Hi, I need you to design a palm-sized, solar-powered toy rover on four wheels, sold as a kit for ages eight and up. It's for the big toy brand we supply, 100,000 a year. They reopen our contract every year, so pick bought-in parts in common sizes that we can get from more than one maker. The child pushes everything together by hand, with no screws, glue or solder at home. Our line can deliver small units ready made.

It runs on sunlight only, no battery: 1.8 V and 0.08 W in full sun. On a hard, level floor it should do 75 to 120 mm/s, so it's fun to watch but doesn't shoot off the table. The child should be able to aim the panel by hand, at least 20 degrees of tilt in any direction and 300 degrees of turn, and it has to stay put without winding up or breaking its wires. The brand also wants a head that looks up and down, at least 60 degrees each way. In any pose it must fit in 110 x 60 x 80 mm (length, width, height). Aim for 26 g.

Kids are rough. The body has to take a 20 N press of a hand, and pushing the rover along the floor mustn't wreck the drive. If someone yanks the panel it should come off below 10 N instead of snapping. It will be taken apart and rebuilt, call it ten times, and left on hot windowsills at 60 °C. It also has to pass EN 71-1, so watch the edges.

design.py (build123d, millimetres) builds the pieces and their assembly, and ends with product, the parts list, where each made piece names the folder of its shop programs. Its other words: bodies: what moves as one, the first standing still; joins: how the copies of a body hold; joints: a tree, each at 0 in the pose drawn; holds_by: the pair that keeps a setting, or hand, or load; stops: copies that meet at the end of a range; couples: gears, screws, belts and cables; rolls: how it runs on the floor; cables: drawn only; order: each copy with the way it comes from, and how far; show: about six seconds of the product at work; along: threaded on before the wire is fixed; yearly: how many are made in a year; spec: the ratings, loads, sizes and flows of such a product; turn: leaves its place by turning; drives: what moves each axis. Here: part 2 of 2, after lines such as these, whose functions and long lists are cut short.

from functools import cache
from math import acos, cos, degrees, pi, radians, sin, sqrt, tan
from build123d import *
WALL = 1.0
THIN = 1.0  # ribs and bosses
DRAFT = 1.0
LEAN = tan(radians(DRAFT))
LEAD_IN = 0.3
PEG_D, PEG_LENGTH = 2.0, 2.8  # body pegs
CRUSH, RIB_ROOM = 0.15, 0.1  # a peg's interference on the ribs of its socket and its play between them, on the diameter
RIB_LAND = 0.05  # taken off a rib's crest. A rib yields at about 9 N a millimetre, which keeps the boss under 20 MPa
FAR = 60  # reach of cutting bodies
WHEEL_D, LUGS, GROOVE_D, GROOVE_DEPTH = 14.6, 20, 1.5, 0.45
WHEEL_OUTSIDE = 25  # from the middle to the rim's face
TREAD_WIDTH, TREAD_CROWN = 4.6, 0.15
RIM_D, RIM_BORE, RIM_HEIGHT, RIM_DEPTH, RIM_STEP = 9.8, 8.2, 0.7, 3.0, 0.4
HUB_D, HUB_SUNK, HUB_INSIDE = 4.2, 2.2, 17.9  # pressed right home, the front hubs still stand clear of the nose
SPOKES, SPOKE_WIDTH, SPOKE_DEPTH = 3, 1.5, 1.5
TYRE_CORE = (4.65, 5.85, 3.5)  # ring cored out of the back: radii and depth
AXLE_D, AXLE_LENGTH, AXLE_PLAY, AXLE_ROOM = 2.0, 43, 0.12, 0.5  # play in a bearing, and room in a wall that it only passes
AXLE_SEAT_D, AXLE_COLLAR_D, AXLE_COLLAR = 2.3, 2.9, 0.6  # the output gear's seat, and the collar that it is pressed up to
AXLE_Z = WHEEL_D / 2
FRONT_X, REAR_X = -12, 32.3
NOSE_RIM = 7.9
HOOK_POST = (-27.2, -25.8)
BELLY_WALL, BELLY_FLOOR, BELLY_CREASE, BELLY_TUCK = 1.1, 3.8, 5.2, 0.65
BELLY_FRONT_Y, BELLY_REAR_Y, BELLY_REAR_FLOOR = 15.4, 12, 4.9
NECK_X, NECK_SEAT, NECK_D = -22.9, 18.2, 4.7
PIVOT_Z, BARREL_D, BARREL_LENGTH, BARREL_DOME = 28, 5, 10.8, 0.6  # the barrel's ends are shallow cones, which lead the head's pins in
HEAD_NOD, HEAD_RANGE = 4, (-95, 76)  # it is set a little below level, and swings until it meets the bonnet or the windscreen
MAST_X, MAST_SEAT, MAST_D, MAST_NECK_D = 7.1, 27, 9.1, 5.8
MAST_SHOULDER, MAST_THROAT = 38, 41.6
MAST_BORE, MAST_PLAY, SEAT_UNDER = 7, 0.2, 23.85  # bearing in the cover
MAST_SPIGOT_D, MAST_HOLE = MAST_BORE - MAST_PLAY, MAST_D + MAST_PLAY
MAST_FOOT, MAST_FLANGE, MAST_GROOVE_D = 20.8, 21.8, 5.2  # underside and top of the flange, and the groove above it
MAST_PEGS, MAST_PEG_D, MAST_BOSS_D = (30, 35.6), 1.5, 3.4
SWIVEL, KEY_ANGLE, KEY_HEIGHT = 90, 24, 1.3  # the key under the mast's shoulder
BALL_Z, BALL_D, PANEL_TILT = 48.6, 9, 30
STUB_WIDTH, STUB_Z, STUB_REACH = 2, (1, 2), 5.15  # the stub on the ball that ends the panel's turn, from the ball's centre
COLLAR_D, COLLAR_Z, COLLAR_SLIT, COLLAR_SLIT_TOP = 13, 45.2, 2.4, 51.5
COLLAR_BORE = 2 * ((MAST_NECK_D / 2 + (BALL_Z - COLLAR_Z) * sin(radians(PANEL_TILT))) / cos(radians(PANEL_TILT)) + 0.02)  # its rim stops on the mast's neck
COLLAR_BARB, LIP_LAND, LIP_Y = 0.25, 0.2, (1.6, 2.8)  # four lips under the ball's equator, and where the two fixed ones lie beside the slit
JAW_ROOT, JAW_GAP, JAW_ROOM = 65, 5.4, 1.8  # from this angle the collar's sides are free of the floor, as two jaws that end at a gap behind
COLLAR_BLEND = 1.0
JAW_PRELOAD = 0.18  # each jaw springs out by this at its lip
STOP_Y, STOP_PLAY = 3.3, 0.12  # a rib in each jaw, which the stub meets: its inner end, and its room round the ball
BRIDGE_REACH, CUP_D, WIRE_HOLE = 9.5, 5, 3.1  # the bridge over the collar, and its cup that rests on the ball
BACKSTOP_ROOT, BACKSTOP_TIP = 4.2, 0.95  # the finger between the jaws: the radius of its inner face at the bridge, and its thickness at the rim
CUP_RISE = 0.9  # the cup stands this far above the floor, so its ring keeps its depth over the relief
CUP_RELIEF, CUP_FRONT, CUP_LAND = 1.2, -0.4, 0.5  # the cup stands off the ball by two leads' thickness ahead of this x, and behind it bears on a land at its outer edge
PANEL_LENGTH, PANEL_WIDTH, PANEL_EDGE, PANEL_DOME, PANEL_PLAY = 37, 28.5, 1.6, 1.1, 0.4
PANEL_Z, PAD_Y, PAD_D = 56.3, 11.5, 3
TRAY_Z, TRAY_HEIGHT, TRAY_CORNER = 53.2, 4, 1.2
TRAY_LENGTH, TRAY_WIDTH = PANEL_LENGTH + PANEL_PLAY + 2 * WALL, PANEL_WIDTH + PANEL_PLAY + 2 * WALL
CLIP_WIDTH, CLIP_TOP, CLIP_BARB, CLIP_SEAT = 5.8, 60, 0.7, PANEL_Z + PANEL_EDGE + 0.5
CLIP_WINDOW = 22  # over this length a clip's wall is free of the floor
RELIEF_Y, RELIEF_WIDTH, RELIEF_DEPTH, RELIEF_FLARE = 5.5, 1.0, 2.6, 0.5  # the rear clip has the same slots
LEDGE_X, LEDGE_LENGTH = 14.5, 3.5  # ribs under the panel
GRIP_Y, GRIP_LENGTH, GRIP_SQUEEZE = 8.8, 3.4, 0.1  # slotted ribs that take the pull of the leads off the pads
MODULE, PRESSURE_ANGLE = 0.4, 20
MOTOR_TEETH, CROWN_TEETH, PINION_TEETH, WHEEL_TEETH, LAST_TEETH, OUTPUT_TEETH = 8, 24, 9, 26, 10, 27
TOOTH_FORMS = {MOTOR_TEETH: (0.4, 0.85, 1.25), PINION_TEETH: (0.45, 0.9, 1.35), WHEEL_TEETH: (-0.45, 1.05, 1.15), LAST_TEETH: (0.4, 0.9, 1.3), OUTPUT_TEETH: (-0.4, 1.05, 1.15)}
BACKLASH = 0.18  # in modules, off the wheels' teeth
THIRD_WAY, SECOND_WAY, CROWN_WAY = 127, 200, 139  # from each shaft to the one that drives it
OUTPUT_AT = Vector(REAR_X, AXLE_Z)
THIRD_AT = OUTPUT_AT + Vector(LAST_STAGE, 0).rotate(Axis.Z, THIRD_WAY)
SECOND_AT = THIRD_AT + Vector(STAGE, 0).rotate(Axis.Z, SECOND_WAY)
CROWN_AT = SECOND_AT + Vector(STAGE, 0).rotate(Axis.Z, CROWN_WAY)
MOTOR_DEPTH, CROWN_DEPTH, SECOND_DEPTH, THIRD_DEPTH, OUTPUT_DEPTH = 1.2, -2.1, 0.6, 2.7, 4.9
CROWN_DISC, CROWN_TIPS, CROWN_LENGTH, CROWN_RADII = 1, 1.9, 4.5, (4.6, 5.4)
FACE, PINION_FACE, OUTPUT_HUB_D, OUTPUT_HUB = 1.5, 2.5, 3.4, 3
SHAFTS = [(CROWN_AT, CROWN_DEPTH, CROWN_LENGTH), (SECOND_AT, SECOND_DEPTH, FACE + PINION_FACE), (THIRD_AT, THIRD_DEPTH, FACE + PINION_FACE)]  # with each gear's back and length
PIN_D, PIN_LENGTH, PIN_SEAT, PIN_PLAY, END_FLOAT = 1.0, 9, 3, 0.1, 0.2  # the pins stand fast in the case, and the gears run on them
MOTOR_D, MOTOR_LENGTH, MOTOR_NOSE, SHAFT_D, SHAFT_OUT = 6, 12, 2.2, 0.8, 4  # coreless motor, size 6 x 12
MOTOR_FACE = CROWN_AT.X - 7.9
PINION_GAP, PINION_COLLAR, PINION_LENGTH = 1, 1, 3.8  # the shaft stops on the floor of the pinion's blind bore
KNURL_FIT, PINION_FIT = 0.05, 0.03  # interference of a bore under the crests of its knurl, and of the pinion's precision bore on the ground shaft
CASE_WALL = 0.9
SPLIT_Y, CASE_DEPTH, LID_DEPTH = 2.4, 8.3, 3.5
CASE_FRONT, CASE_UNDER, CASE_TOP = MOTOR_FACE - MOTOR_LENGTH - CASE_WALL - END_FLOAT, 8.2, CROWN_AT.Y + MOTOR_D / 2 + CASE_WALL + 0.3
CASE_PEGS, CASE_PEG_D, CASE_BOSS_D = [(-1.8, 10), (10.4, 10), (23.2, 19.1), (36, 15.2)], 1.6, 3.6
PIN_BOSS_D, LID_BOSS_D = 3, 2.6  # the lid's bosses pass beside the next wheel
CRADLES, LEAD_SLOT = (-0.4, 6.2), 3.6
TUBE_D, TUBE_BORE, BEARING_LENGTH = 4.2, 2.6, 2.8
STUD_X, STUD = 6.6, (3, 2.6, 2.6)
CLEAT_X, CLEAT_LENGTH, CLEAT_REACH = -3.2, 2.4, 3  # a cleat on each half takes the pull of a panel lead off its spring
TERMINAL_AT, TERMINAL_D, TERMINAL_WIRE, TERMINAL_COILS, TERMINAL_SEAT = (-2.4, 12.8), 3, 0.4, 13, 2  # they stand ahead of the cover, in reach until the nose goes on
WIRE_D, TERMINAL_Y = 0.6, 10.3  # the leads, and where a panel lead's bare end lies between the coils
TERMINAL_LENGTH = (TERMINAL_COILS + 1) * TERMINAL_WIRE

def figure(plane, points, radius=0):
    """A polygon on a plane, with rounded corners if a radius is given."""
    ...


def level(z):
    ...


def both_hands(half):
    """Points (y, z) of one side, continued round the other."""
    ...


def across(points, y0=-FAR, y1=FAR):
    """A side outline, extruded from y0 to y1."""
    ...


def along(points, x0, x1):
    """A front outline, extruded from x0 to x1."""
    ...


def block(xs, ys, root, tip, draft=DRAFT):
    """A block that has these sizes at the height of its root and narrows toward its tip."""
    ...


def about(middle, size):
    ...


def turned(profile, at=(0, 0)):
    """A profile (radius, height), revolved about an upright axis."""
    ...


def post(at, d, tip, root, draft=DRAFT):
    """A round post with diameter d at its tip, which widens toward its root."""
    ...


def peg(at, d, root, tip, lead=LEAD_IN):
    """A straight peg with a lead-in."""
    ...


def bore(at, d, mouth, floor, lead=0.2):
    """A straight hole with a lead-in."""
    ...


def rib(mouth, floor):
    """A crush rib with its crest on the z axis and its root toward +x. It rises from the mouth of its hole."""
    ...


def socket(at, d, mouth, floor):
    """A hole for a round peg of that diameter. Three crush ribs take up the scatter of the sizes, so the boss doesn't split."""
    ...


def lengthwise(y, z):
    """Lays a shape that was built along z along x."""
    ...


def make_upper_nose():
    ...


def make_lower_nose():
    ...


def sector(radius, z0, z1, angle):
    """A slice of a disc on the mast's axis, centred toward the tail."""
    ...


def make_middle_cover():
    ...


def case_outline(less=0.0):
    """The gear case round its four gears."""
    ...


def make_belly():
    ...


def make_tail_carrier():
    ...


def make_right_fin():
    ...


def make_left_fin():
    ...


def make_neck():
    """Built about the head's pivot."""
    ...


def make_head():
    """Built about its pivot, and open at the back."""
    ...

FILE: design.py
@cache
def mast_shell():
    """The whole mast about its own axis: flange, groove, spigot, bottle, neck and hollow ball."""
    radius, neck, spigot, groove = BALL_D / 2, MAST_NECK_D / 2, MAST_SPIGOT_D / 2, MAST_GROOVE_D / 2
    with BuildPart() as mast:
        with BuildSketch(Plane.XZ) as profile:
            Polygon((0, MAST_FOOT), (spigot - LEAD_IN, MAST_FOOT), (spigot, MAST_FOOT + LEAD_IN), (spigot, MAST_FLANGE), (groove, MAST_FLANGE), (groove, SEAT_UNDER),
                    (spigot - LEAD_IN, SEAT_UNDER), (spigot, SEAT_UNDER + LEAD_IN), (spigot, MAST_SEAT), (MAST_D / 2, MAST_SEAT),
                    (MAST_D / 2, MAST_SHOULDER), (neck, MAST_THROAT), (neck, BALL_Z), (0, BALL_Z), align=None)
            fillet(profile.vertices().filter_by_position(Axis.Y, MAST_SHOULDER - 0.1, MAST_THROAT + 0.1), 3)
            with Locations((0, BALL_Z)):
                Circle(radius)
                Circle(radius - WALL, mode=Mode.SUBTRACT)
            body = MAST_D / 2 - WALL
            Polygon((0, MAST_FOOT), (groove - WALL, MAST_FOOT), (groove - WALL, SEAT_UNDER + 0.4), (spigot - WALL, SEAT_UNDER + 1.2), (spigot - WALL, MAST_SEAT + 0.6), (body, MAST_SEAT + 1.6),
                    (body, MAST_SHOULDER - 0.3), (neck - WALL, MAST_THROAT - 0.3), (neck - WALL, BALL_Z + radius), (0, BALL_Z + radius), align=None, mode=Mode.SUBTRACT)
            split(bisect_by=Plane.YZ)
            fillet(profile.vertices().sort_by_distance((0, MAST_FOOT))[0], 0.7)  # where the leads leave
        revolve(axis=Axis.Z)
    return mast.part


def mast_half(side):
    """One shell, with two bosses across the bore; side is -1 in front and 1 behind."""
    with BuildPart() as foot:  # a closed ring on the rear shell, so the fork runs over no seam
        add(mast_shell())
        split(bisect_by=level(SEAT_UNDER), keep=Keep.BOTTOM)
    with BuildPart() as half:
        add(mast_shell())
        split(bisect_by=Plane.YZ, keep=Keep.TOP if side > 0 else Keep.BOTTOM)
        seam = half.edges().filter_by(lambda e: abs(e.center().X) < 1e-6 and MAST_SEAT + 2 < e.center().Z < COLLAR_Z - 2)
        chamfer([e for e in seam if abs(e.center().Y) > (MAST_D / 2 - 0.5 if e.center().Z < MAST_SHOULDER else MAST_NECK_D / 2 - 0.1) and not mast_shell().is_inside(e.center() + Vector(0, e.center().Y / 10, 0))], 0.12)
        add(foot.part, mode=Mode.ADD if side > 0 else Mode.SUBTRACT)
        for z in MAST_PEGS:
            add(lengthwise(0, z) * post((0, 0), MAST_BOSS_D, 0, side * (MAST_D / 2 - WALL / 2)))
    return half.part


def make_mast_front():
    with BuildPart() as stub:  # ends the panel's turn
        with Locations((0, 0, BALL_Z)):
            Sphere(STUB_REACH)
        add(block((-FAR, WALL / 2 - BALL_D / 2 + 0.3), about(0, STUB_WIDTH), BALL_Z + STUB_Z[0], BALL_Z + STUB_Z[1], 0), mode=Mode.INTERSECT)
    with BuildPart() as half:
        add(mast_half(-1))
        add(stub.part)
        for z in MAST_PEGS:
            add(lengthwise(0, z) * peg((0, 0), MAST_PEG_D, 0, 2))
    return half.part


def make_mast_rear():
    with BuildPart() as half:
        add(mast_half(1))
        for z in MAST_PEGS:
            add(lengthwise(0, z) * socket((0, 0), MAST_PEG_D, 0, 2.4), mode=Mode.SUBTRACT)
        with BuildPart():  # the key that ends the swivel
            add(sector(MAST_D / 2 - MAST_PLAY, MAST_SEAT - KEY_HEIGHT, MAST_SEAT, KEY_ANGLE))
            add(post((0, 0), MAST_SPIGOT_D - THIN, 0, FAR, 0), mode=Mode.SUBTRACT)
    return half.part


def clip(side):
    """A hook on an end wall of the tray, with its lead-in."""
    inside, seat = (PANEL_LENGTH + PANEL_PLAY) / 2, CLIP_SEAT
    nose, rim = PANEL_LENGTH / 2 - CLIP_BARB, TRAY_Z + TRAY_HEIGHT
    with BuildPart() as part:
        add(across([(side * x, z) for x, z in ((inside, rim), (TRAY_LENGTH / 2, rim), (TRAY_LENGTH / 2 - 0.05, CLIP_TOP), (inside + 0.1, CLIP_TOP), (nose, seat + 0.5), (nose, seat), (inside, seat))]))
        with BuildSketch(Plane.YZ):
            with Locations((0, CLIP_TOP)):
                RectangleRounded(CLIP_WIDTH, 2 * TRAY_HEIGHT, 0.9, align=(Align.CENTER, Align.MAX))
        extrude(amount=side * FAR, mode=Mode.INTERSECT)
    return part.part


def clip_window(side):
    """The opening under a hook. It runs on past the slots, and frees the clip's arm from the floor."""
    xs = side * (PANEL_LENGTH / 2 - CLIP_BARB - THIN), side * ((PANEL_LENGTH + PANEL_PLAY) / 2 + 0.11)
    return block(xs, about(0, CLIP_WINDOW), TRAY_Z - 1, CLIP_SEAT)


def relief_slots(side):
    """The slots beside a clip, with round feet and flared mouths."""
    rim, half = TRAY_Z + TRAY_HEIGHT, RELIEF_WIDTH / 2
    with BuildPart() as part:
        with BuildSketch(Plane.YZ.offset(side * PANEL_LENGTH / 2)):
            with Locations((-RELIEF_Y, rim), (RELIEF_Y, rim)):
                SlotOverall(2 * RELIEF_DEPTH, RELIEF_WIDTH, rotation=90)
                RegularPolygon(half + RELIEF_FLARE, 4)
        extrude(amount=side * 2 * WALL)
    return part.part


def collar_windows():
    # The openings in the floor on both sides of the bridge: over the lips, and round the jaws
    middle, ways = (COLLAR_D + JAW_ROOM) / 2, [Vector(-1, 0).rotate(Axis.Z, hand * JAW_ROOT) for hand in (-1, 1)]
    with BuildPart() as part:
        with BuildSketch(level(TRAY_Z)):
            Circle(middle + JAW_ROOM / 2)
            Polygon((0, 0), *[way * FAR for way in ways], align=None, mode=Mode.SUBTRACT)
            with Locations(*[way * middle for way in ways]):
                Circle(JAW_ROOM / 2)
            Circle(COLLAR_BORE / 2 + 0.2)
            Rectangle(FAR, COLLAR_SLIT, mode=Mode.SUBTRACT)
            Circle(CUP_D / 2, mode=Mode.SUBTRACT)
        extrude(amount=WALL + 0.1, both=True)
    return part.part


def stop_face(behind, z):
    """The x of a stop rib's front, or of what lies that far behind it. The rib leans forward, for draft."""
    return STUB_WIDTH / 2 + behind - (z - BALL_Z - STUB_Z[0]) * LEAN * 0.6


def lip_zones(side):
    """Where the lips lie in the collar: the fixed pair in front (-1), the jaws' pair behind the stop ribs (1)."""
    low, high = COLLAR_Z - 1, PANEL_Z
    with BuildPart() as part:
        for hand in (-1, 1):
            if side < 0:
                add(block((-FAR, -CUP_D / 2), [hand * y for y in LIP_Y], low, high, 0))
            else:
                add(across([(stop_face(THIN, low), low), (FAR, low), (FAR, high), (stop_face(THIN, high), high)], hand * (JAW_GAP / 2 - 0.5), hand * FAR))
    return part.part


def lip_crest():
    return BALL_Z - sqrt((BALL_D / 2) ** 2 - (BALL_D / 2 - COLLAR_BARB) ** 2)


def over_lips():
    """The room over the lips, which widens upward."""
    with BuildPart() as part:
        add(lip_zones(-1))
        add(lip_zones(1))
        add(post((0, 0), COLLAR_BORE, lip_crest() + LIP_LAND, TRAY_Z + WALL + 0.1, 0.6), mode=Mode.INTERSECT)
    return part.part


def collar():
    """The socket of the mast's ball. Two fixed lips in front and two on the sprung jaws draw the ball up into the bridge's cup."""
    radius, mouth, crest, top = BALL_D / 2, COLLAR_BORE / 2, lip_crest(), TRAY_Z + WALL
    land = sqrt(radius**2 - (BALL_Z - crest - LIP_LAND) ** 2)
    with BuildPart() as stops:
        for hand in (-1, 1):
            add(across([(stop_face(behind, z), z) for behind, z in ((0, COLLAR_Z), (THIN, COLLAR_Z), (THIN, top), (0, top))], hand * STOP_Y, hand * FAR))
        add(turned([(mouth, COLLAR_Z), (mouth + 0.2, crest), (mouth + 0.2, top), (0, top), (0, BALL_Z), (radius + STOP_PLAY, BALL_Z), (radius + STOP_PLAY, crest - 0.6)]), mode=Mode.INTERSECT)
        with Locations((0, 0, BALL_Z)):
            Sphere(radius + STOP_PLAY - 0.01, mode=Mode.SUBTRACT)
    with BuildPart() as part:
        add(post((0, 0), COLLAR_D - 0.5, COLLAR_Z, top, 2))
        fillet(part.edges().group_by(Axis.Z)[0], 0.45)
        add(post((0, 0), COLLAR_BORE, COLLAR_Z, top, -0.6), mode=Mode.SUBTRACT)
        add(over_lips(), mode=Mode.SUBTRACT)
        add(stops.part)
        for side, preload in ((-1, 0), (1, JAW_PRELOAD)):
            with BuildPart():
                add(turned([(mouth, COLLAR_Z), (mouth + 0.2, crest + LIP_LAND), (land - preload, crest + LIP_LAND), (radius - COLLAR_BARB - preload, crest)]))
                add(lip_zones(side), mode=Mode.INTERSECT)
        add(block((0, FAR), about(0, JAW_GAP), COLLAR_Z, top, 0.6), mode=Mode.SUBTRACT)
        with BuildPart(mode=Mode.SUBTRACT) as slit:
            add(block((-FAR, 0), about(0, COLLAR_SLIT + 0.2), COLLAR_Z, COLLAR_SLIT_TOP, 0.6))
            fillet(slit.edges().group_by(Axis.Z)[-1].filter_by(Axis.X), 1)
    return part.part


def backstop():
    # A finger that hangs from the bridge and carries the collar's rim across the jaws' gap. It ends the tilt toward the tail
    mouth, half = COLLAR_BORE / 2, COLLAR_SLIT / 2
    with BuildPart() as part:
        add(turned([(mouth, COLLAR_Z), (mouth + BACKSTOP_TIP, COLLAR_Z), (COLLAR_D / 2, TRAY_Z), (BACKSTOP_ROOT, TRAY_Z)]))
        add(along(both_hands([(half, TRAY_Z), (half, TRAY_Z - COLLAR_BLEND), (half - (TRAY_Z - COLLAR_Z) * LEAN * 0.6, COLLAR_Z)]), 0, FAR), mode=Mode.INTERSECT)
    return part.part


def cup_relief():
    # Keeps the leads' way between the cup and the ball open when the tray is pressed past its stops
    land = CUP_D / 2 - CUP_LAND
    with BuildPart() as part:
        with Locations((0, 0, BALL_Z)):
            Sphere(BALL_D / 2 + CUP_RELIEF)
        add(block((-CUP_D, CUP_FRONT), about(0, CUP_D + THIN), BALL_Z + BALL_D / 2 - WALL, PANEL_Z, 0), mode=Mode.INTERSECT)
        add(turned([(0, BALL_Z), (land, BALL_Z), (land, BALL_Z + sqrt((BALL_D / 2) ** 2 - land**2)), (WIRE_HOLE / 2, TRAY_Z + LEAD_IN), (0, TRAY_Z + LEAD_IN)]))
    return part.part


def make_tray():
    """Built about the mast's axis."""
    floor, rim = TRAY_Z + WALL, TRAY_Z + TRAY_HEIGHT
    with BuildPart() as tray:
        with BuildSketch(level(rim)):
            RectangleRounded(TRAY_LENGTH, TRAY_WIDTH, TRAY_CORNER)
        extrude(amount=-TRAY_HEIGHT, taper=DRAFT)
        fillet(tray.edges().group_by(Axis.Z)[0], 0.4)
        add(block(about(0, PANEL_LENGTH + PANEL_PLAY), about(0, PANEL_WIDTH + PANEL_PLAY), rim, floor, 0), mode=Mode.SUBTRACT)
        with BuildSketch(Plane.XZ) as blend:  # at the collar's root
            Polygon((COLLAR_BORE / 2, TRAY_Z), (COLLAR_D / 2 + COLLAR_BLEND, TRAY_Z), (COLLAR_D / 2 - 0.1, TRAY_Z - COLLAR_BLEND), (COLLAR_BORE / 2, TRAY_Z - COLLAR_BLEND), align=None)
        revolve(axis=Axis.Z)
        add(collar_windows(), mode=Mode.SUBTRACT)
        for side in (-1, 1):
            for x in (-LEDGE_X, LEDGE_X):
                add(block(about(x, THIN), (side * (PANEL_WIDTH / 2 - LEDGE_LENGTH), side * (PANEL_WIDTH + WALL) / 2), floor, PANEL_Z))
            add(block(about(0, GRIP_LENGTH), about(side * GRIP_Y, THIN), floor, PANEL_Z))
            add(block(about(0, WIRE_D - GRIP_SQUEEZE), about(side * GRIP_Y, 2 * THIN), floor, PANEL_Z, 0), mode=Mode.SUBTRACT)
            add(block((side * (WIRE_HOLE / 2 + 0.1), side * BRIDGE_REACH), about(0, THIN + 0.1), floor, PANEL_Z))  # the bridge's ribs carry the panel
        add(collar())
        add(backstop())
        with BuildPart():  # the cup
            add(post((0, 0), CUP_D, BALL_Z + 1, floor + CUP_RISE, 0))
            with Locations((0, 0, BALL_Z)):
                Sphere(BALL_D / 2, mode=Mode.SUBTRACT)
        add(cup_relief(), mode=Mode.SUBTRACT)
        add(bore((0, 0), WIRE_HOLE, floor + CUP_RISE, BALL_Z, 0.1), mode=Mode.SUBTRACT)
        for side in (-1, 1):
            add(clip(side))
            add(clip_window(side), mode=Mode.SUBTRACT)
            add(relief_slots(side), mode=Mode.SUBTRACT)
    return tray.part


def make_solar_panel():
    """Four silicon strips in series on a thin board, under a dome of resin."""
    with BuildPart() as panel:
        with BuildSketch():
            RectangleRounded(PANEL_LENGTH, PANEL_WIDTH, 0.6)
        extrude(amount=PANEL_EDGE)
        for inset, rise in ((0, 0), (0.8, 0.35), (2, 0.7), (3.5, 0.92), (5, 1)):
            with BuildSketch(level(PANEL_EDGE + rise * PANEL_DOME)):
                RectangleRounded(PANEL_LENGTH - 2 * inset, PANEL_WIDTH - 2 * inset, 0.6 + inset / 2)
        loft()
    return panel.part


def make_panel_pad():
    with BuildPart() as pad:
        Cylinder(PAD_D / 2, 0.3, align=(Align.CENTER, Align.CENTER, Align.MAX))
    return pad.part


def make_wheel():
    """Built along z, from the middle of the tread toward the outside."""
    face, radius = TREAD_WIDTH / 2, WHEEL_D / 2
    rim = face + RIM_HEIGHT
    web, hub = rim - RIM_DEPTH, rim - WHEEL_OUTSIDE + HUB_INSIDE
    with BuildPart() as wheel:
        add(turned([(RIM_BORE / 2 - RIM_STEP, web), (RIM_BORE / 2 - 0.05, web), (RIM_BORE / 2, rim), (RIM_D / 2 - 0.15, rim), (RIM_D / 2, rim - 0.15), (RIM_D / 2, face), (radius - TREAD_CROWN - 0.3, face),
                    (radius - TREAD_CROWN, face - 0.3), (radius, 0), (radius - TREAD_CROWN, 0.3 - face), (radius - TREAD_CROWN - 0.3, -face), (RIM_BORE / 2 - RIM_STEP + 0.05, -face)]))
        with PolarLocations(radius - GROOVE_DEPTH + GROOVE_D / 2, LUGS, 180 / LUGS):
            for turn in (0, 180):
                Cone(GROOVE_D / 2, GROOVE_D / 2 + TREAD_CROWN, rim, rotation=(turn, 0, 0), align=(Align.CENTER, Align.CENTER, Align.MIN), mode=Mode.SUBTRACT)
        inner, outer, depth = TYRE_CORE
        add(turned([(inner, -face), (outer, -face), (outer - depth * LEAN, depth - face), (inner + depth * LEAN, depth - face)]), mode=Mode.SUBTRACT)
        with BuildSketch(level(web)):
            with PolarLocations(RIM_BORE / 4, SPOKES):
                Rectangle(RIM_BORE / 2, SPOKE_WIDTH)
        extrude(amount=-SPOKE_DEPTH)
        add(turned([(0, hub), (HUB_D / 2 - 0.1, hub), (HUB_D / 2, 0), (HUB_D / 2, rim - HUB_SUNK - 0.2), (HUB_D / 2 - 0.2, rim - HUB_SUNK), (0, rim - HUB_SUNK)]))
        add(socket((0, 0), AXLE_D, hub, rim - WHEEL_OUTSIDE + AXLE_LENGTH / 2), mode=Mode.SUBTRACT)
    return wheel.part


def rod(d, length):
    with BuildPart() as part:
        Cylinder(d / 2, length)
        chamfer(part.edges().filter_by(GeomType.CIRCLE), d / 6)
    return part.part


def axle_steps():
    """Along an axle from its middle: the two faces of its collar, and the end of the gear's seat."""
    shoulder = OUTPUT_DEPTH - OUTPUT_HUB - SPLIT_Y
    return shoulder - AXLE_COLLAR, shoulder, shoulder + OUTPUT_HUB + FACE - LEAD_IN


def make_axle():
    # Knurled at both ends for the wheels, and on the seat of the output gear, which passes over the ends freely; knurls drawn plain
    back, shoulder, end = axle_steps()
    with BuildPart() as axle:
        add(rod(AXLE_D, AXLE_LENGTH))
        add(post((0, 0), AXLE_COLLAR_D, back, shoulder, 0))
        add(peg((0, 0), AXLE_SEAT_D, shoulder, end, (AXLE_SEAT_D - AXLE_D) / 1.4))
    return axle.part


def make_gear_pin():
    # Knurled at the end that is pressed into the case; drawn plain
    return rod(PIN_D, PIN_LENGTH)


def half_tooth(teeth, radius):
    """The angle from the middle of an involute tooth to its flank. The pinions are shifted out against undercut."""
    shift, pressure = TOOTH_FORMS[teeth][0], radians(PRESSURE_ANGLE)
    there = acos(min(1, MODULE * teeth / 2 * cos(pressure) / radius))
    return (pi / 2 + 2 * shift * tan(pressure) - BACKLASH * (shift < 0)) / teeth + tan(pressure) - pressure - tan(there) + there


def gear_outline(teeth, z):
    pitch, (shift, addendum, dedendum) = MODULE * teeth / 2, TOOTH_FORMS[teeth]
    tip, root = pitch + MODULE * (shift + addendum), pitch + MODULE * (shift - dedendum)
    base = pitch * cos(radians(PRESSURE_ANGLE))
    with BuildSketch(level(z)) as sketch:
        with BuildLine():
            for k in range(teeth):
                at = lambda r, flank, step=0: Vector(r, 0).rotate(Axis.Z, 360 * (k + step) / teeth + flank * degrees(half_tooth(teeth, r)))
                for flank in (-1, 1):
                    Line(at(root, flank), at(base, flank))
                    ThreePointArc(at(base, flank), at((base + tip) / 2, flank), at(tip, flank))
                Line(at(tip, -1), at(tip, 1))
                Line(at(root, 1), at(root, -1, 1))
        make_face()
    return sketch.sketch


def make_pinion():
    with BuildPart() as pinion:
        Cylinder(MODULE * 3, PINION_COLLAR, align=(Align.CENTER, Align.CENTER, Align.MIN))
        extrude(gear_outline(MOTOR_TEETH, PINION_COLLAR), PINION_LENGTH - PINION_COLLAR, dir=(0, 0, 1))
        add(bore((0, 0), SHAFT_D - PINION_FIT, 0, SHAFT_OUT - PINION_GAP, 0.15), mode=Mode.SUBTRACT)
    return pinion.part


def crown_tooth(radius):
    """The section of a crown tooth at a radius: a rack tooth that fits the pinion's gap there."""
    rolling = radius * MOTOR_TEETH / CROWN_TEETH
    slope = tan(acos(MODULE * MOTOR_TEETH / 2 * cos(radians(PRESSURE_ANGLE)) / rolling))
    half = rolling * (pi / MOTOR_TEETH - half_tooth(MOTOR_TEETH, rolling)) - BACKLASH * MODULE / 2
    flank = [(half - (z + CROWN_DEPTH - MOTOR_DEPTH + rolling) * slope, z) for z in (CROWN_DISC + 0.15, CROWN_TIPS)]
    return figure(Plane.YZ.offset(radius), both_hands([*flank[::-1], (flank[0][0], 0.5)]))


def make_crown_gear():
    with BuildPart() as tooth:
        loft([crown_tooth(radius) for radius in CROWN_RADII], ruled=True)
    with BuildPart() as gear:
        Cylinder(CROWN_RADII[1] + 0.05, CROWN_DISC, align=(Align.CENTER, Align.CENTER, Align.MIN))
        with PolarLocations(0, CROWN_TEETH):
            add(tooth.part)
        extrude(gear_outline(PINION_TEETH, CROWN_DISC), CROWN_LENGTH - CROWN_DISC, dir=(0, 0, 1))
        add(bore((0, 0), PIN_D + PIN_PLAY, CROWN_LENGTH, 0), mode=Mode.SUBTRACT)
    return gear.part


def compound_gear(pinion_teeth):
    with BuildPart() as gear:
        extrude(gear_outline(WHEEL_TEETH, 0), FACE, dir=(0, 0, 1))
        extrude(gear_outline(pinion_teeth, FACE), PINION_FACE, dir=(0, 0, 1))
        add(bore((0, 0), PIN_D + PIN_PLAY, FACE + PINION_FACE, 0), mode=Mode.SUBTRACT)
    return gear.part


def make_second_gear():
    return compound_gear(PINION_TEETH)


def make_third_gear():
    return compound_gear(LAST_TEETH)


def make_output_gear():
    """Its hub is pressed up to the axle's collar. That collar and the middle of its face set the float of the rear axle."""
    with BuildPart() as gear:
        extrude(gear_outline(OUTPUT_TEETH, 0), FACE, dir=(0, 0, 1))
        add(post((0, 0), OUTPUT_HUB_D, -OUTPUT_HUB, 0, 0.6))
        add(bore((0, 0), AXLE_SEAT_D - KNURL_FIT, -OUTPUT_HUB, FACE, 0.1), mode=Mode.SUBTRACT)
    return gear.part


def tube_end(side):
    return side * (BELLY_REAR_Y - BELLY_WALL - 0.4) + SPLIT_Y


def thrust_face(side, back, length):
    """The depth of the boss that a gear runs against, in the case (1) or the lid (-1)."""
    return back + length / 2 + side * (length + END_FLOAT) / 2


def pin_end(side, back, length):
    """The floor of a pin's hole. The pin is pressed down to it in the case, and stays clear of it in the lid."""
    return thrust_face(1, back, length) + PIN_SEAT - (PIN_LENGTH + END_FLOAT) * (side < 0)


def bed(side, d, x0, x1):
    """A round bed on the motor's axis. In the case, where that axis lies, it opens straight to the split."""
    with BuildPart() as part:
        add(lengthwise(CROWN_AT.Y, MOTOR_DEPTH) * post((0, 0), d, x0, x1, 0))
        if side > 0:
            add(block((x0, x1), about(CROWN_AT.Y, d), 0, MOTOR_DEPTH, 0))
    return part.part


def lead_slot(side):
    """The way out of the gear case for the motor's leads."""
    return bed(side, LEAD_SLOT, CASE_FRONT - 1, CASE_FRONT + 2 * THIN)


def bay_window(side, depth):
    """Between its two cradles the motor's bay is an open frame."""
    return block((CRADLES[0] + THIN, CRADLES[1] - THIN), (CASE_UNDER + 1.5 * CASE_WALL, CASE_TOP - 1.5 * CASE_WALL), side * (depth - CASE_WALL - 0.1), side * (depth + 0.1))


def cleat(side):
    """A finger over the top of the case. The lead is slid in under it from the side."""
    under, top = CASE_TOP + WIRE_D - GRIP_SQUEEZE, CASE_TOP + WIRE_D - GRIP_SQUEEZE + CASE_WALL
    outline = [(CASE_TOP - 0.3, 0), (top, 0), (top, CLEAT_REACH), (under + LEAD_IN, CLEAT_REACH), (under, CLEAT_REACH - 2 * LEAD_IN), (under, THIN), (CASE_TOP - 0.3, THIN)]
    return along([(y, side * z) for y, z in outline], *about(CLEAT_X, CLEAT_LENGTH))

def case_half(side, depth):
    """One half of the gear case, from its split at z = 0 out to that depth."""
    outer, inner, tube = side * depth, side * (depth - CASE_WALL), tube_end(side)
    thrust = thrust_face(side, OUTPUT_DEPTH - OUTPUT_HUB - AXLE_COLLAR, AXLE_COLLAR + OUTPUT_HUB + FACE)
    with BuildPart() as room:
        loft([case_outline(CASE_WALL), Pos(0, 0, inner) * case_outline(CASE_WALL + (depth - CASE_WALL) * LEAN)], ruled=True)
        add(block((CASE_FRONT + CASE_WALL, CROWN_AT.X), (CASE_UNDER + CASE_WALL, CASE_TOP - CASE_WALL), 0, inner))
        for x in (*CRADLES, MOTOR_FACE + THIN / 2 + 0.1):
            add(block(about(x, THIN + 0.1), (0, FAR), inner, 0, 0.7), mode=Mode.SUBTRACT)
        for at in CASE_PEGS:
            add(post(at, CASE_BOSS_D - 0.2, 0, inner, 0.6), mode=Mode.SUBTRACT)
    with BuildPart() as half:
        loft([case_outline(), Pos(0, 0, outer) * case_outline(depth * LEAN)], ruled=True)
        add(block((CASE_FRONT, CROWN_AT.X), (CASE_UNDER, CASE_TOP), 0, outer))
        add(room.part, mode=Mode.SUBTRACT)
        add(bed(side, MOTOR_D + RIB_ROOM, MOTOR_FACE - MOTOR_LENGTH, MOTOR_FACE), mode=Mode.SUBTRACT)
        add(bed(side, MOTOR_D / 2, MOTOR_FACE, MOTOR_FACE + 2 * THIN), mode=Mode.SUBTRACT)
        add(lead_slot(side), mode=Mode.SUBTRACT)
        add(bay_window(side, depth), mode=Mode.SUBTRACT)
        for at, *gear in SHAFTS:
            face, floor = thrust_face(side, *gear), pin_end(side, *gear)
            add(post(tuple(at), PIN_BOSS_D if side > 0 else LID_BOSS_D, face, inner, 0.6))
            if side * floor + CASE_WALL > depth:
                add(post(tuple(at), PIN_BOSS_D, floor + side * CASE_WALL, outer))
            add(bore(tuple(at), PIN_D + (PIN_PLAY if side < 0 else -KNURL_FIT), face, floor, LEAD_IN if side < 0 else 0.15), mode=Mode.SUBTRACT)
        add(post(tuple(OUTPUT_AT), TUBE_D - 0.4, thrust, inner))
        add(post(tuple(OUTPUT_AT), TUBE_D - 0.15, tube, outer, 0.6))
        add(post(tuple(OUTPUT_AT), TUBE_BORE - 0.4, tube - side * BEARING_LENGTH, thrust, 0.6), mode=Mode.SUBTRACT)
        add(bore(tuple(OUTPUT_AT), AXLE_D + AXLE_PLAY, tube, tube - side * (BEARING_LENGTH + 1)), mode=Mode.SUBTRACT)
        add(post(TERMINAL_AT, TERMINAL_D + 2 * CASE_WALL, outer + side * TERMINAL_SEAT, outer))
        add(socket(TERMINAL_AT, TERMINAL_D, outer + side * TERMINAL_SEAT, outer), mode=Mode.SUBTRACT)
        add(cleat(side))
    return half.part


def make_gear_case():
    with BuildPart() as case:
        add(case_half(1, CASE_DEPTH))
        for at in CASE_PEGS:
            add(socket(at, CASE_PEG_D, 0, PEG_LENGTH), mode=Mode.SUBTRACT)
        # Crush ribs above and below the motor hold it in this half alone, so they don't press the lid off
        with Locations(*[(x, CROWN_AT.Y) for x in CRADLES]), PolarLocations((MOTOR_D - CRUSH) / 2 - RIB_LAND, 2, 90):
            add(rib(0, MOTOR_DEPTH + MOTOR_D / 4))
        with BuildPart() as stud:  # stands in the belly's socket
            add(block(about(STUD_X, STUD[0]), (CASE_UNDER - STUD[2], CASE_UNDER + THIN / 2), 0, STUD[1], 0))
            chamfer(stud.edges().group_by(Axis.Y)[0].filter_by(lambda e: e.center().Z > 0.1), LEAD_IN)
    return case.part


def make_gear_case_lid():
    with BuildPart() as lid:
        add(case_half(-1, LID_DEPTH))
        for at in CASE_PEGS:
            add(peg(at, CASE_PEG_D, 0, PEG_LENGTH - 0.4))
    return lid.part


def make_spring_terminal():
    # Close-wound with initial tension. Bent aside, it takes a panel lead between two coils and closes on it; drawn as a tube
    with BuildPart() as spring:
        with BuildSketch():
            Circle(TERMINAL_D / 2)
            Circle(TERMINAL_D / 2 - TERMINAL_WIRE, mode=Mode.SUBTRACT)
        extrude(amount=TERMINAL_LENGTH)
    return spring.part


def make_motor_can():
    with BuildPart() as can:
        Cylinder(MOTOR_D / 2, MOTOR_LENGTH, align=(Align.CENTER, Align.CENTER, Align.MAX))
        fillet(can.edges().group_by(Axis.Z)[-1], 0.4)
        Cylinder(MOTOR_NOSE / 2, 0.5, align=(Align.CENTER, Align.CENTER, Align.MIN))
        with Locations((0, 0, -MOTOR_LENGTH)):
            Cylinder(MOTOR_D / 2 - 0.5, 0.8, mode=Mode.SUBTRACT)  # the brush cap lies inside the rim
        with Locations((0, 0, 0.5)):
            Hole(SHAFT_D / 2 + 0.03, MOTOR_LENGTH - 1.5)
    return can.part


def make_motor_shaft():
    with BuildPart() as shaft:
        with Locations((0, 0, SHAFT_OUT)):
            Cylinder(SHAFT_D / 2, SHAFT_OUT + MOTOR_LENGTH - 3, align=(Align.CENTER, Align.CENTER, Align.MAX))
        chamfer(shaft.edges().group_by(Axis.Z)[-1], 0.1)
    return shaft.part


def meshed(pinion_turn, way_to_pinion, pinion_teeth, teeth):
    """How far a wheel is turned so that its gap meets the pinion's tooth."""
    return way_to_pinion + 180 / teeth - (pinion_turn - way_to_pinion - 180) * pinion_teeth / teeth


CROWN_TURN = 180 / CROWN_TEETH
SECOND_TURN = meshed(CROWN_TURN, CROWN_WAY, PINION_TEETH, WHEEL_TEETH)
THIRD_TURN = meshed(SECOND_TURN, SECOND_WAY, PINION_TEETH, WHEEL_TEETH)
OUTPUT_TURN = meshed(THIRD_TURN, THIRD_WAY, LAST_TEETH, OUTPUT_TEETH)
CASE = Location((0, SPLIT_Y, 0), (90, 0, 0))
MOTOR_Y = SPLIT_Y - MOTOR_DEPTH
MOTOR = lengthwise(MOTOR_Y, CROWN_AT.Y).location * Location((0, 0, MOTOR_FACE))
TREAD_Y = WHEEL_OUTSIDE - RIM_HEIGHT - TREAD_WIDTH / 2

if __name__ == "__main__":
    wheel, axle, pin, terminal, pad = make_wheel(), make_axle(), make_gear_pin(), make_spring_terminal(), make_panel_pad()
    assembly = Compound(children=[
        Location() * make_belly(),  # Belly-1
        Location() * make_middle_cover(),  # Middle cover-1
        Location() * make_upper_nose(),  # Upper nose-1
        Location() * make_lower_nose(),  # Lower nose-1
        Location() * make_tail_carrier(),  # Tail carrier-1
        Location() * make_left_fin(),  # Left fin-1
        Location() * make_right_fin(),  # Right fin-1
        Location((NECK_X, 0, PIVOT_Z)) * make_neck(),  # Neck-1
        Location((NECK_X, 0, PIVOT_Z), (0, -HEAD_NOD, 0)) * make_head(),  # Head-1
        Location((MAST_X, 0, 0)) * make_mast_front(),  # Mast front-1
        Location((MAST_X, 0, 0)) * make_mast_rear(),  # Mast rear-1
        Location((MAST_X, 0, 0)) * make_tray(),  # Tray-1
        Location((MAST_X, 0, PANEL_Z)) * make_solar_panel(),  # Solar panel-1
        *[Location((MAST_X, side * PAD_Y, PANEL_Z)) * pad for side in (-1, 1)],  # Panel pad
        *[Location((x, 0, AXLE_Z), (90, 0, 0)) * axle for x in (FRONT_X, REAR_X)],  # Axle
        *[Location((x, side * TREAD_Y, AXLE_Z), (-side * 90, 0, side * -turn)) * wheel for x, turn in ((FRONT_X, 72), (REAR_X, 90)) for side in (-1, 1)],  # Wheel
        CASE * make_gear_case(),  # Gear case-1
        CASE * make_gear_case_lid(),  # Gear case lid-1
        MOTOR * make_motor_can(),  # Motor-1
        MOTOR * make_motor_shaft(),  # Motor shaft-1
        MOTOR * Location((0, 0, PINION_GAP)) * make_pinion(),  # Pinion-1
        CASE * Location((CROWN_AT.X, CROWN_AT.Y, CROWN_DEPTH), (0, 0, CROWN_TURN)) * make_crown_gear(),  # Crown gear-1
        CASE * Location((SECOND_AT.X, SECOND_AT.Y, SECOND_DEPTH), (0, 0, SECOND_TURN)) * make_second_gear(),  # Second gear-1
        CASE * Location((THIRD_AT.X, THIRD_AT.Y, THIRD_DEPTH), (0, 0, THIRD_TURN)) * make_third_gear(),  # Third gear-1
        CASE * Location((OUTPUT_AT.X, OUTPUT_AT.Y, OUTPUT_DEPTH), (0, 0, OUTPUT_TURN)) * make_output_gear(),  # Output gear-1
        *[CASE * Location((at.X, at.Y, pin_end(1, *gear) - PIN_LENGTH / 2)) * pin for at, *gear in SHAFTS],  # Gear pin
        *[CASE * Location((*TERMINAL_AT, depth), (turn, 0, 0)) * terminal for depth, turn in ((CASE_DEPTH, 0), (-LID_DEPTH, 180))],  # Spring terminal
    ])

BLUE_GREY, DARK_GREY, WHITE, NATURAL = "#7f919b plastic", "#55564f plastic", "#f4f4ec plastic", "#e9e6dc plastic"
MOTOR_NAME = "coreless motor 6 x 12, shaft 0.8, low-current winding, 1.8 V 45 mA, 8000 rpm"
MOTOR_RPM, MOTOR_TORQUE, STALL_TORQUE, EFFICIENCY = 8000, 0.00003, 0.00006, 0.6  # N m, on the panel's current
RATIO = CROWN_TEETH / MOTOR_TEETH * (WHEEL_TEETH / PINION_TEETH) ** 2 * OUTPUT_TEETH / LAST_TEETH
FRONT, REAR, LEFT, RIGHT, ABOVE = [-1, 0, 0], [1, 0, 0], [0, -1, 0], [0, 1, 0], [0, 0, 1]
PANEL_NAME = "small solar panel 1.8 V 0.08 W, 37 x 28.5 x 2.7, epoxy"


def made(names, material, finish):
    return {name: {"folder": name.lower().replace(" ", "_"), "material": material, "finish": finish} for name in names}


def hinge(name, moves, at, axis=(0, -1, 0), **more):
    return {"name": name, "type": "hinge", "on": "frame", "moves": moves, "at": list(at), "axis": list(axis), **more}


def put(*copies, way=None, travel=20):
    return {"put": list(copies), **({"from": way, "travel": travel} if way else {})}


def group(name, *steps):
    return {"group": name, "steps": list(steps)}


def panel_lead(side, finish):
    """Soldered to a pad as sold: through its grip and the ball, down the mast, forward along the gear case, under a cleat, and round to a spring terminal."""
    down, (x, z), top, cleat_y = [0, 0, -1], TERMINAL_AT, CASE_TOP + WIRE_D / 2, SPLIT_Y + side * (THIN + WIRE_D)
    return {"d": WIRE_D, "finish": finish, "through": [
        ["tray", [MAST_X, side * PAD_Y, PANEL_Z - 0.6], [0, -side, 0]],
        ["tray", [MAST_X, side * GRIP_Y, PANEL_Z - 0.9], [0, -side, 0]],
        ["tray", [MAST_X, side * 2.6, PANEL_Z - 0.4], [0, -side, 0]],
        ["tray", [MAST_X, side * 0.5, TRAY_Z], down],
        ["mast", [MAST_X, side * 0.6, COLLAR_Z - 2], down],
        ["mast", [MAST_X, side * 2.4, MAST_PEGS[1]], down],
        ["mast", [MAST_X, side * 2.4, MAST_PEGS[0]], down],
        ["mast", [MAST_X, side * 0.5, SEAT_UNDER], down],
        ["frame", [MAST_X, side * 0.5, top + 2], down],
        ["frame", [MAST_X - 2, side * 0.5, top], FRONT],
        ["frame", [CLEAT_X + CLEAT_LENGTH / 2, cleat_y, top], FRONT],
        ["frame", [CASE_FRONT, cleat_y, top], FRONT],
        ["frame", [CASE_FRONT - 4, side * 7, z + 3.6], [0, side * 0.7, -0.7]],
        ["frame", [x - TERMINAL_D / 2, side * TERMINAL_Y, z], REAR]]}


def motor_lead(side, finish):
    """From the motor's brush cap, round the front of the gear case, to the first coil outside a spring's seat, where the maker solders it."""
    (x, z), y = TERMINAL_AT, side * ((CASE_DEPTH + LID_DEPTH) / 2 + TERMINAL_SEAT + WIRE_D)
    return {"d": WIRE_D, "finish": finish, "through": [
        ["frame", [MOTOR_FACE - MOTOR_LENGTH + 0.4, MOTOR_Y + side * 0.9, CROWN_AT.Y], FRONT],
        ["frame", [CASE_FRONT - 0.4, MOTOR_Y + side * 0.9, CROWN_AT.Y], FRONT],
        ["frame", [CASE_FRONT - 3, (MOTOR_Y + side * 0.9 + y) / 2, (CROWN_AT.Y + z) / 2], [0, side, -0.3]],
        ["frame", [x - TERMINAL_D / 2, y, z], REAR]]}


product = {
    "name": "Solar rover",
    "yearly": 100000,
    "pieces": {
        **made(["Upper nose", "Middle cover", "Tail carrier", "Left fin", "Right fin"], "ABS", BLUE_GREY),
        **made(["Belly", "Lower nose", "Wheel"], "ABS", DARK_GREY),
        **made(["Gear case", "Gear case lid"], "acetal (POM)", DARK_GREY),
        **made(["Neck", "Head", "Mast front", "Mast rear", "Tray"], "ABS", WHITE),
        **made(["Pinion", "Crown gear", "Second gear", "Third gear", "Output gear"], "acetal (POM)", NATURAL),
        **made(["Axle", "Gear pin"], "steel C45", "nickel"),
        **made(["Spring terminal"], "spring steel", "nickel"),
        "Motor": {"bought": MOTOR_NAME, "material": "steel, nickel plated", "finish": "nickel", "grams": 1.33},
        "Motor shaft": {"bought": MOTOR_NAME, "material": "stainless steel", "finish": "steel", "grams": 0.07},
        "Solar panel": {"bought": PANEL_NAME, "material": "fibreglass, silicon and epoxy", "finish": "#15171a plastic", "grams": 3.9},
        "Panel pad": {"bought": PANEL_NAME, "material": "tinned copper", "finish": "tinned", "grams": 0.02},
    },
    "bodies": {
        "frame": ["Belly-1"],
        "front wheels": ["Axle-1", "Wheel-1", "Wheel-2"],
        "rear wheels": ["Axle-2", "Wheel-3", "Wheel-4", "Output gear-1"],
        "third shaft": ["Third gear-1"],
        "second shaft": ["Second gear-1"],
        "crown shaft": ["Crown gear-1"],
        "rotor": ["Motor shaft-1", "Pinion-1"],
        "head": ["Head-1"],
        "mast": ["Mast front-1", "Mast rear-1"],
        "tray": ["Tray-1", "Solar panel-1", "Panel pad-1", "Panel pad-2"],
    },
    # The presses grip on crush ribs, but for the pins and the output gear, which have knurls, and the pinion. The lips catch on the ball's slope, so the kit comes apart.
    "joins": [
        *[[a, b, "press"] for a, b in (
            ("Upper nose-1", "Lower nose-1"), ("Lower nose-1", "Belly-1"), ("Upper nose-1", "Middle cover-1"), ("Middle cover-1", "Belly-1"), ("Tail carrier-1", "Middle cover-1"),
            ("Left fin-1", "Tail carrier-1"), ("Right fin-1", "Tail carrier-1"), ("Neck-1", "Upper nose-1"), ("Mast front-1", "Mast rear-1"),
            ("Gear case lid-1", "Gear case-1"), ("Gear case-1", "Belly-1"), ("Spring terminal-1", "Gear case-1"), ("Spring terminal-2", "Gear case lid-1"),
            ("Wheel-1", "Axle-1"), ("Wheel-2", "Axle-1"), ("Wheel-3", "Axle-2"), ("Wheel-4", "Axle-2"), ("Output gear-1", "Axle-2"),
            ("Gear pin-1", "Gear case-1"), ("Gear pin-2", "Gear case-1"), ("Gear pin-3", "Gear case-1"), ("Pinion-1", "Motor shaft-1"), ("Motor-1", "Gear case-1"))],
        *[[a, b, "snap"] for a, b in (("Solar panel-1", "Tray-1"), ("Head-1", "Neck-1"), ("Tray-1", "Mast front-1"), ("Tray-1", "Mast rear-1"), ("Upper nose-1", "Mast rear-1"))],
    ],
    "joints": [
        hinge("front axle", "front wheels", (FRONT_X, 0, AXLE_Z)),
        hinge("rear axle", "rear wheels", (REAR_X, 0, AXLE_Z)),
        hinge("third gear", "third shaft", (THIRD_AT.X, 0, THIRD_AT.Y)),
        hinge("second gear", "second shaft", (SECOND_AT.X, 0, SECOND_AT.Y)),
        hinge("crown gear", "crown shaft", (CROWN_AT.X, 0, CROWN_AT.Y)),
        hinge("motor", "rotor", (MOTOR_FACE, MOTOR_Y, CROWN_AT.Y), (1, 0, 0)),
        hinge("head tilt", "head", (NECK_X, 0, PIVOT_Z), (0, 1, 0), range=list(HEAD_RANGE), holds_by=["Head-1", "Neck-1"]),
        hinge("mast swivel", "mast", (MAST_X, 0, MAST_SEAT), (0, 0, 1), range=[-SWIVEL, SWIVEL], holds_by=["Mast rear-1", "Upper nose-1"]),
        # The ball tilts until the collar, or the finger between its jaws, meets the mast's neck, and turns until its stub meets a rib in the collar
        {"name": "panel", "type": "ball", "on": "mast", "moves": "tray", "at": [MAST_X, 0, BALL_Z], "axis": [0, 0, 1],
         "range": {"tilt": [-PANEL_TILT, PANEL_TILT], "lean": [-PANEL_TILT, PANEL_TILT], "turn": [-SWIVEL, SWIVEL]}, "holds_by": ["Tray-1", "Mast front-1"]},
    ],
    "stops": [
        *[{"joint": "head tilt", "at": at, "between": ["Head-1", "Upper nose-1"]} for at in HEAD_RANGE],
        *[{"joint": "mast swivel", "at": at, "between": ["Mast rear-1", "Middle cover-1"]} for at in (-SWIVEL, SWIVEL)],
        *[{"joint": "panel.turn", "at": at, "between": ["Tray-1", "Mast front-1"]} for at in (-SWIVEL, SWIVEL)],
        {"joint": "panel.tilt", "at": PANEL_TILT, "between": ["Tray-1", "Mast rear-1"]},
    ],
    "couples": [
        {"follows": "third gear", "drive": "rear axle", "ratio": -OUTPUT_TEETH / LAST_TEETH, "between": ["Third gear-1", "Output gear-1"]},
        {"follows": "second gear", "drive": "third gear", "ratio": -WHEEL_TEETH / PINION_TEETH, "between": ["Second gear-1", "Third gear-1"]},
        {"follows": "crown gear", "drive": "second gear", "ratio": -WHEEL_TEETH / PINION_TEETH, "between": ["Crown gear-1", "Second gear-1"]},
        {"follows": "motor", "drive": "crown gear", "ratio": -CROWN_TEETH / MOTOR_TEETH, "between": ["Pinion-1", "Crown gear-1"]},
    ],
    # The train runs backward too: a hand that pushes the rover only spins the motor.
    "drives": [{"joint": "rear axle", "by": ["Motor-1", "Motor shaft-1"], "rated": MOTOR_TORQUE * RATIO * EFFICIENCY, "peak": STALL_TORQUE * RATIO * EFFICIENCY, "speed": MOTOR_RPM * 6 / RATIO}],
    "rolls": {"along": [-1, 0, 0], "driven_by": "rear axle",
              "wheels": [["front axle", "Wheel-1"], ["front axle", "Wheel-2"], ["rear axle", "Wheel-3"], ["rear axle", "Wheel-4"]]},
    # One rail: the panel gives 1.8 V at 45 mA in full sun, and feeds the motor directly; shade stops the rover.
    # Red runs from the plus pad down the mast to the left spring and the motor, black back by the right spring to the minus pad
    "cables": [lead(side, colour) for lead in (panel_lead, motor_lead) for side, colour in ((-1, "red plastic"), (1, "black plastic"))],
    "order": [
        group("motor", put("Motor-1", "Motor shaft-1"), put("Pinion-1", way=REAR, travel=6)),
        group("output", put("Axle-2"), put("Output gear-1", way=LEFT, travel=30)),
        group("gearbox", put("Gear case-1"), put("Gear pin-1", "Gear pin-2", "Gear pin-3", way=RIGHT), put("@output", way=RIGHT, travel=40),
              *[put(name, way=RIGHT) for name in ("Third gear-1", "Second gear-1", "@motor", "Crown gear-1")],
              put("Gear case lid-1", way=RIGHT, travel=30), put("Spring terminal-1", way=LEFT), put("Spring terminal-2", way=RIGHT)),
        group("tray", put("Tray-1"), put("Solar panel-1", "Panel pad-1", "Panel pad-2", way=ABOVE)),  # the leads go through the tray's floor and into its grips
        group("mast", put("Mast rear-1"), put("Mast front-1", way=FRONT), put("@tray", way=ABOVE)),  # they are laid in the open shell and through its foot, and the shell is closed on them
        group("top", put("Middle cover-1"), put("@mast", way=ABOVE)),  # they drop through the roof's hole, and are led out at the open front
        group("nose", put("Lower nose-1"), put("Axle-1", way=ABOVE),
              {"put": ["Upper nose-1"], "turn": {"at": [HOOK_POST[0] - WALL, 0, NOSE_RIM - PEG_LENGTH / 2], "axis": LEFT, "angle": 9}, "path": [[-2, 0, 0], [0, 0, 20]]},
              put("Neck-1", way=ABOVE), put("Head-1", way=ABOVE)),
        group("tail", put("Tail carrier-1"), put("Left fin-1", "Right fin-1", way=ABOVE)),
        put("Belly-1"),
        put("@gearbox", way=ABOVE),
        put("@top", way=ABOVE, travel=30),  # with the cover home, each lead goes under its cleat and into the spring that has the motor's lead of its colour
        put("@nose", way=FRONT),
        put("@tail", way=REAR),
        put("Wheel-1", "Wheel-3", way=LEFT),
        put("Wheel-2", "Wheel-4", way=RIGHT),
    ],
    "show": [
        {"move": {"head tilt": 40, "panel.tilt": 25}, "seconds": 1},
        {"move": {"mast swivel": 90}, "seconds": 1},
        {"move": {"rear axle": 720}, "seconds": 2.5, "steady": True},
        {"move": {"head tilt": 0, "panel.tilt": 0, "mast swivel": 0}, "seconds": 1.5},
    ],
    "spec": {"size": [None, 2 * WHEEL_OUTSIDE, CLIP_TOP], "grams": 26, "volts": 1.8, "watts": 0.08},
}
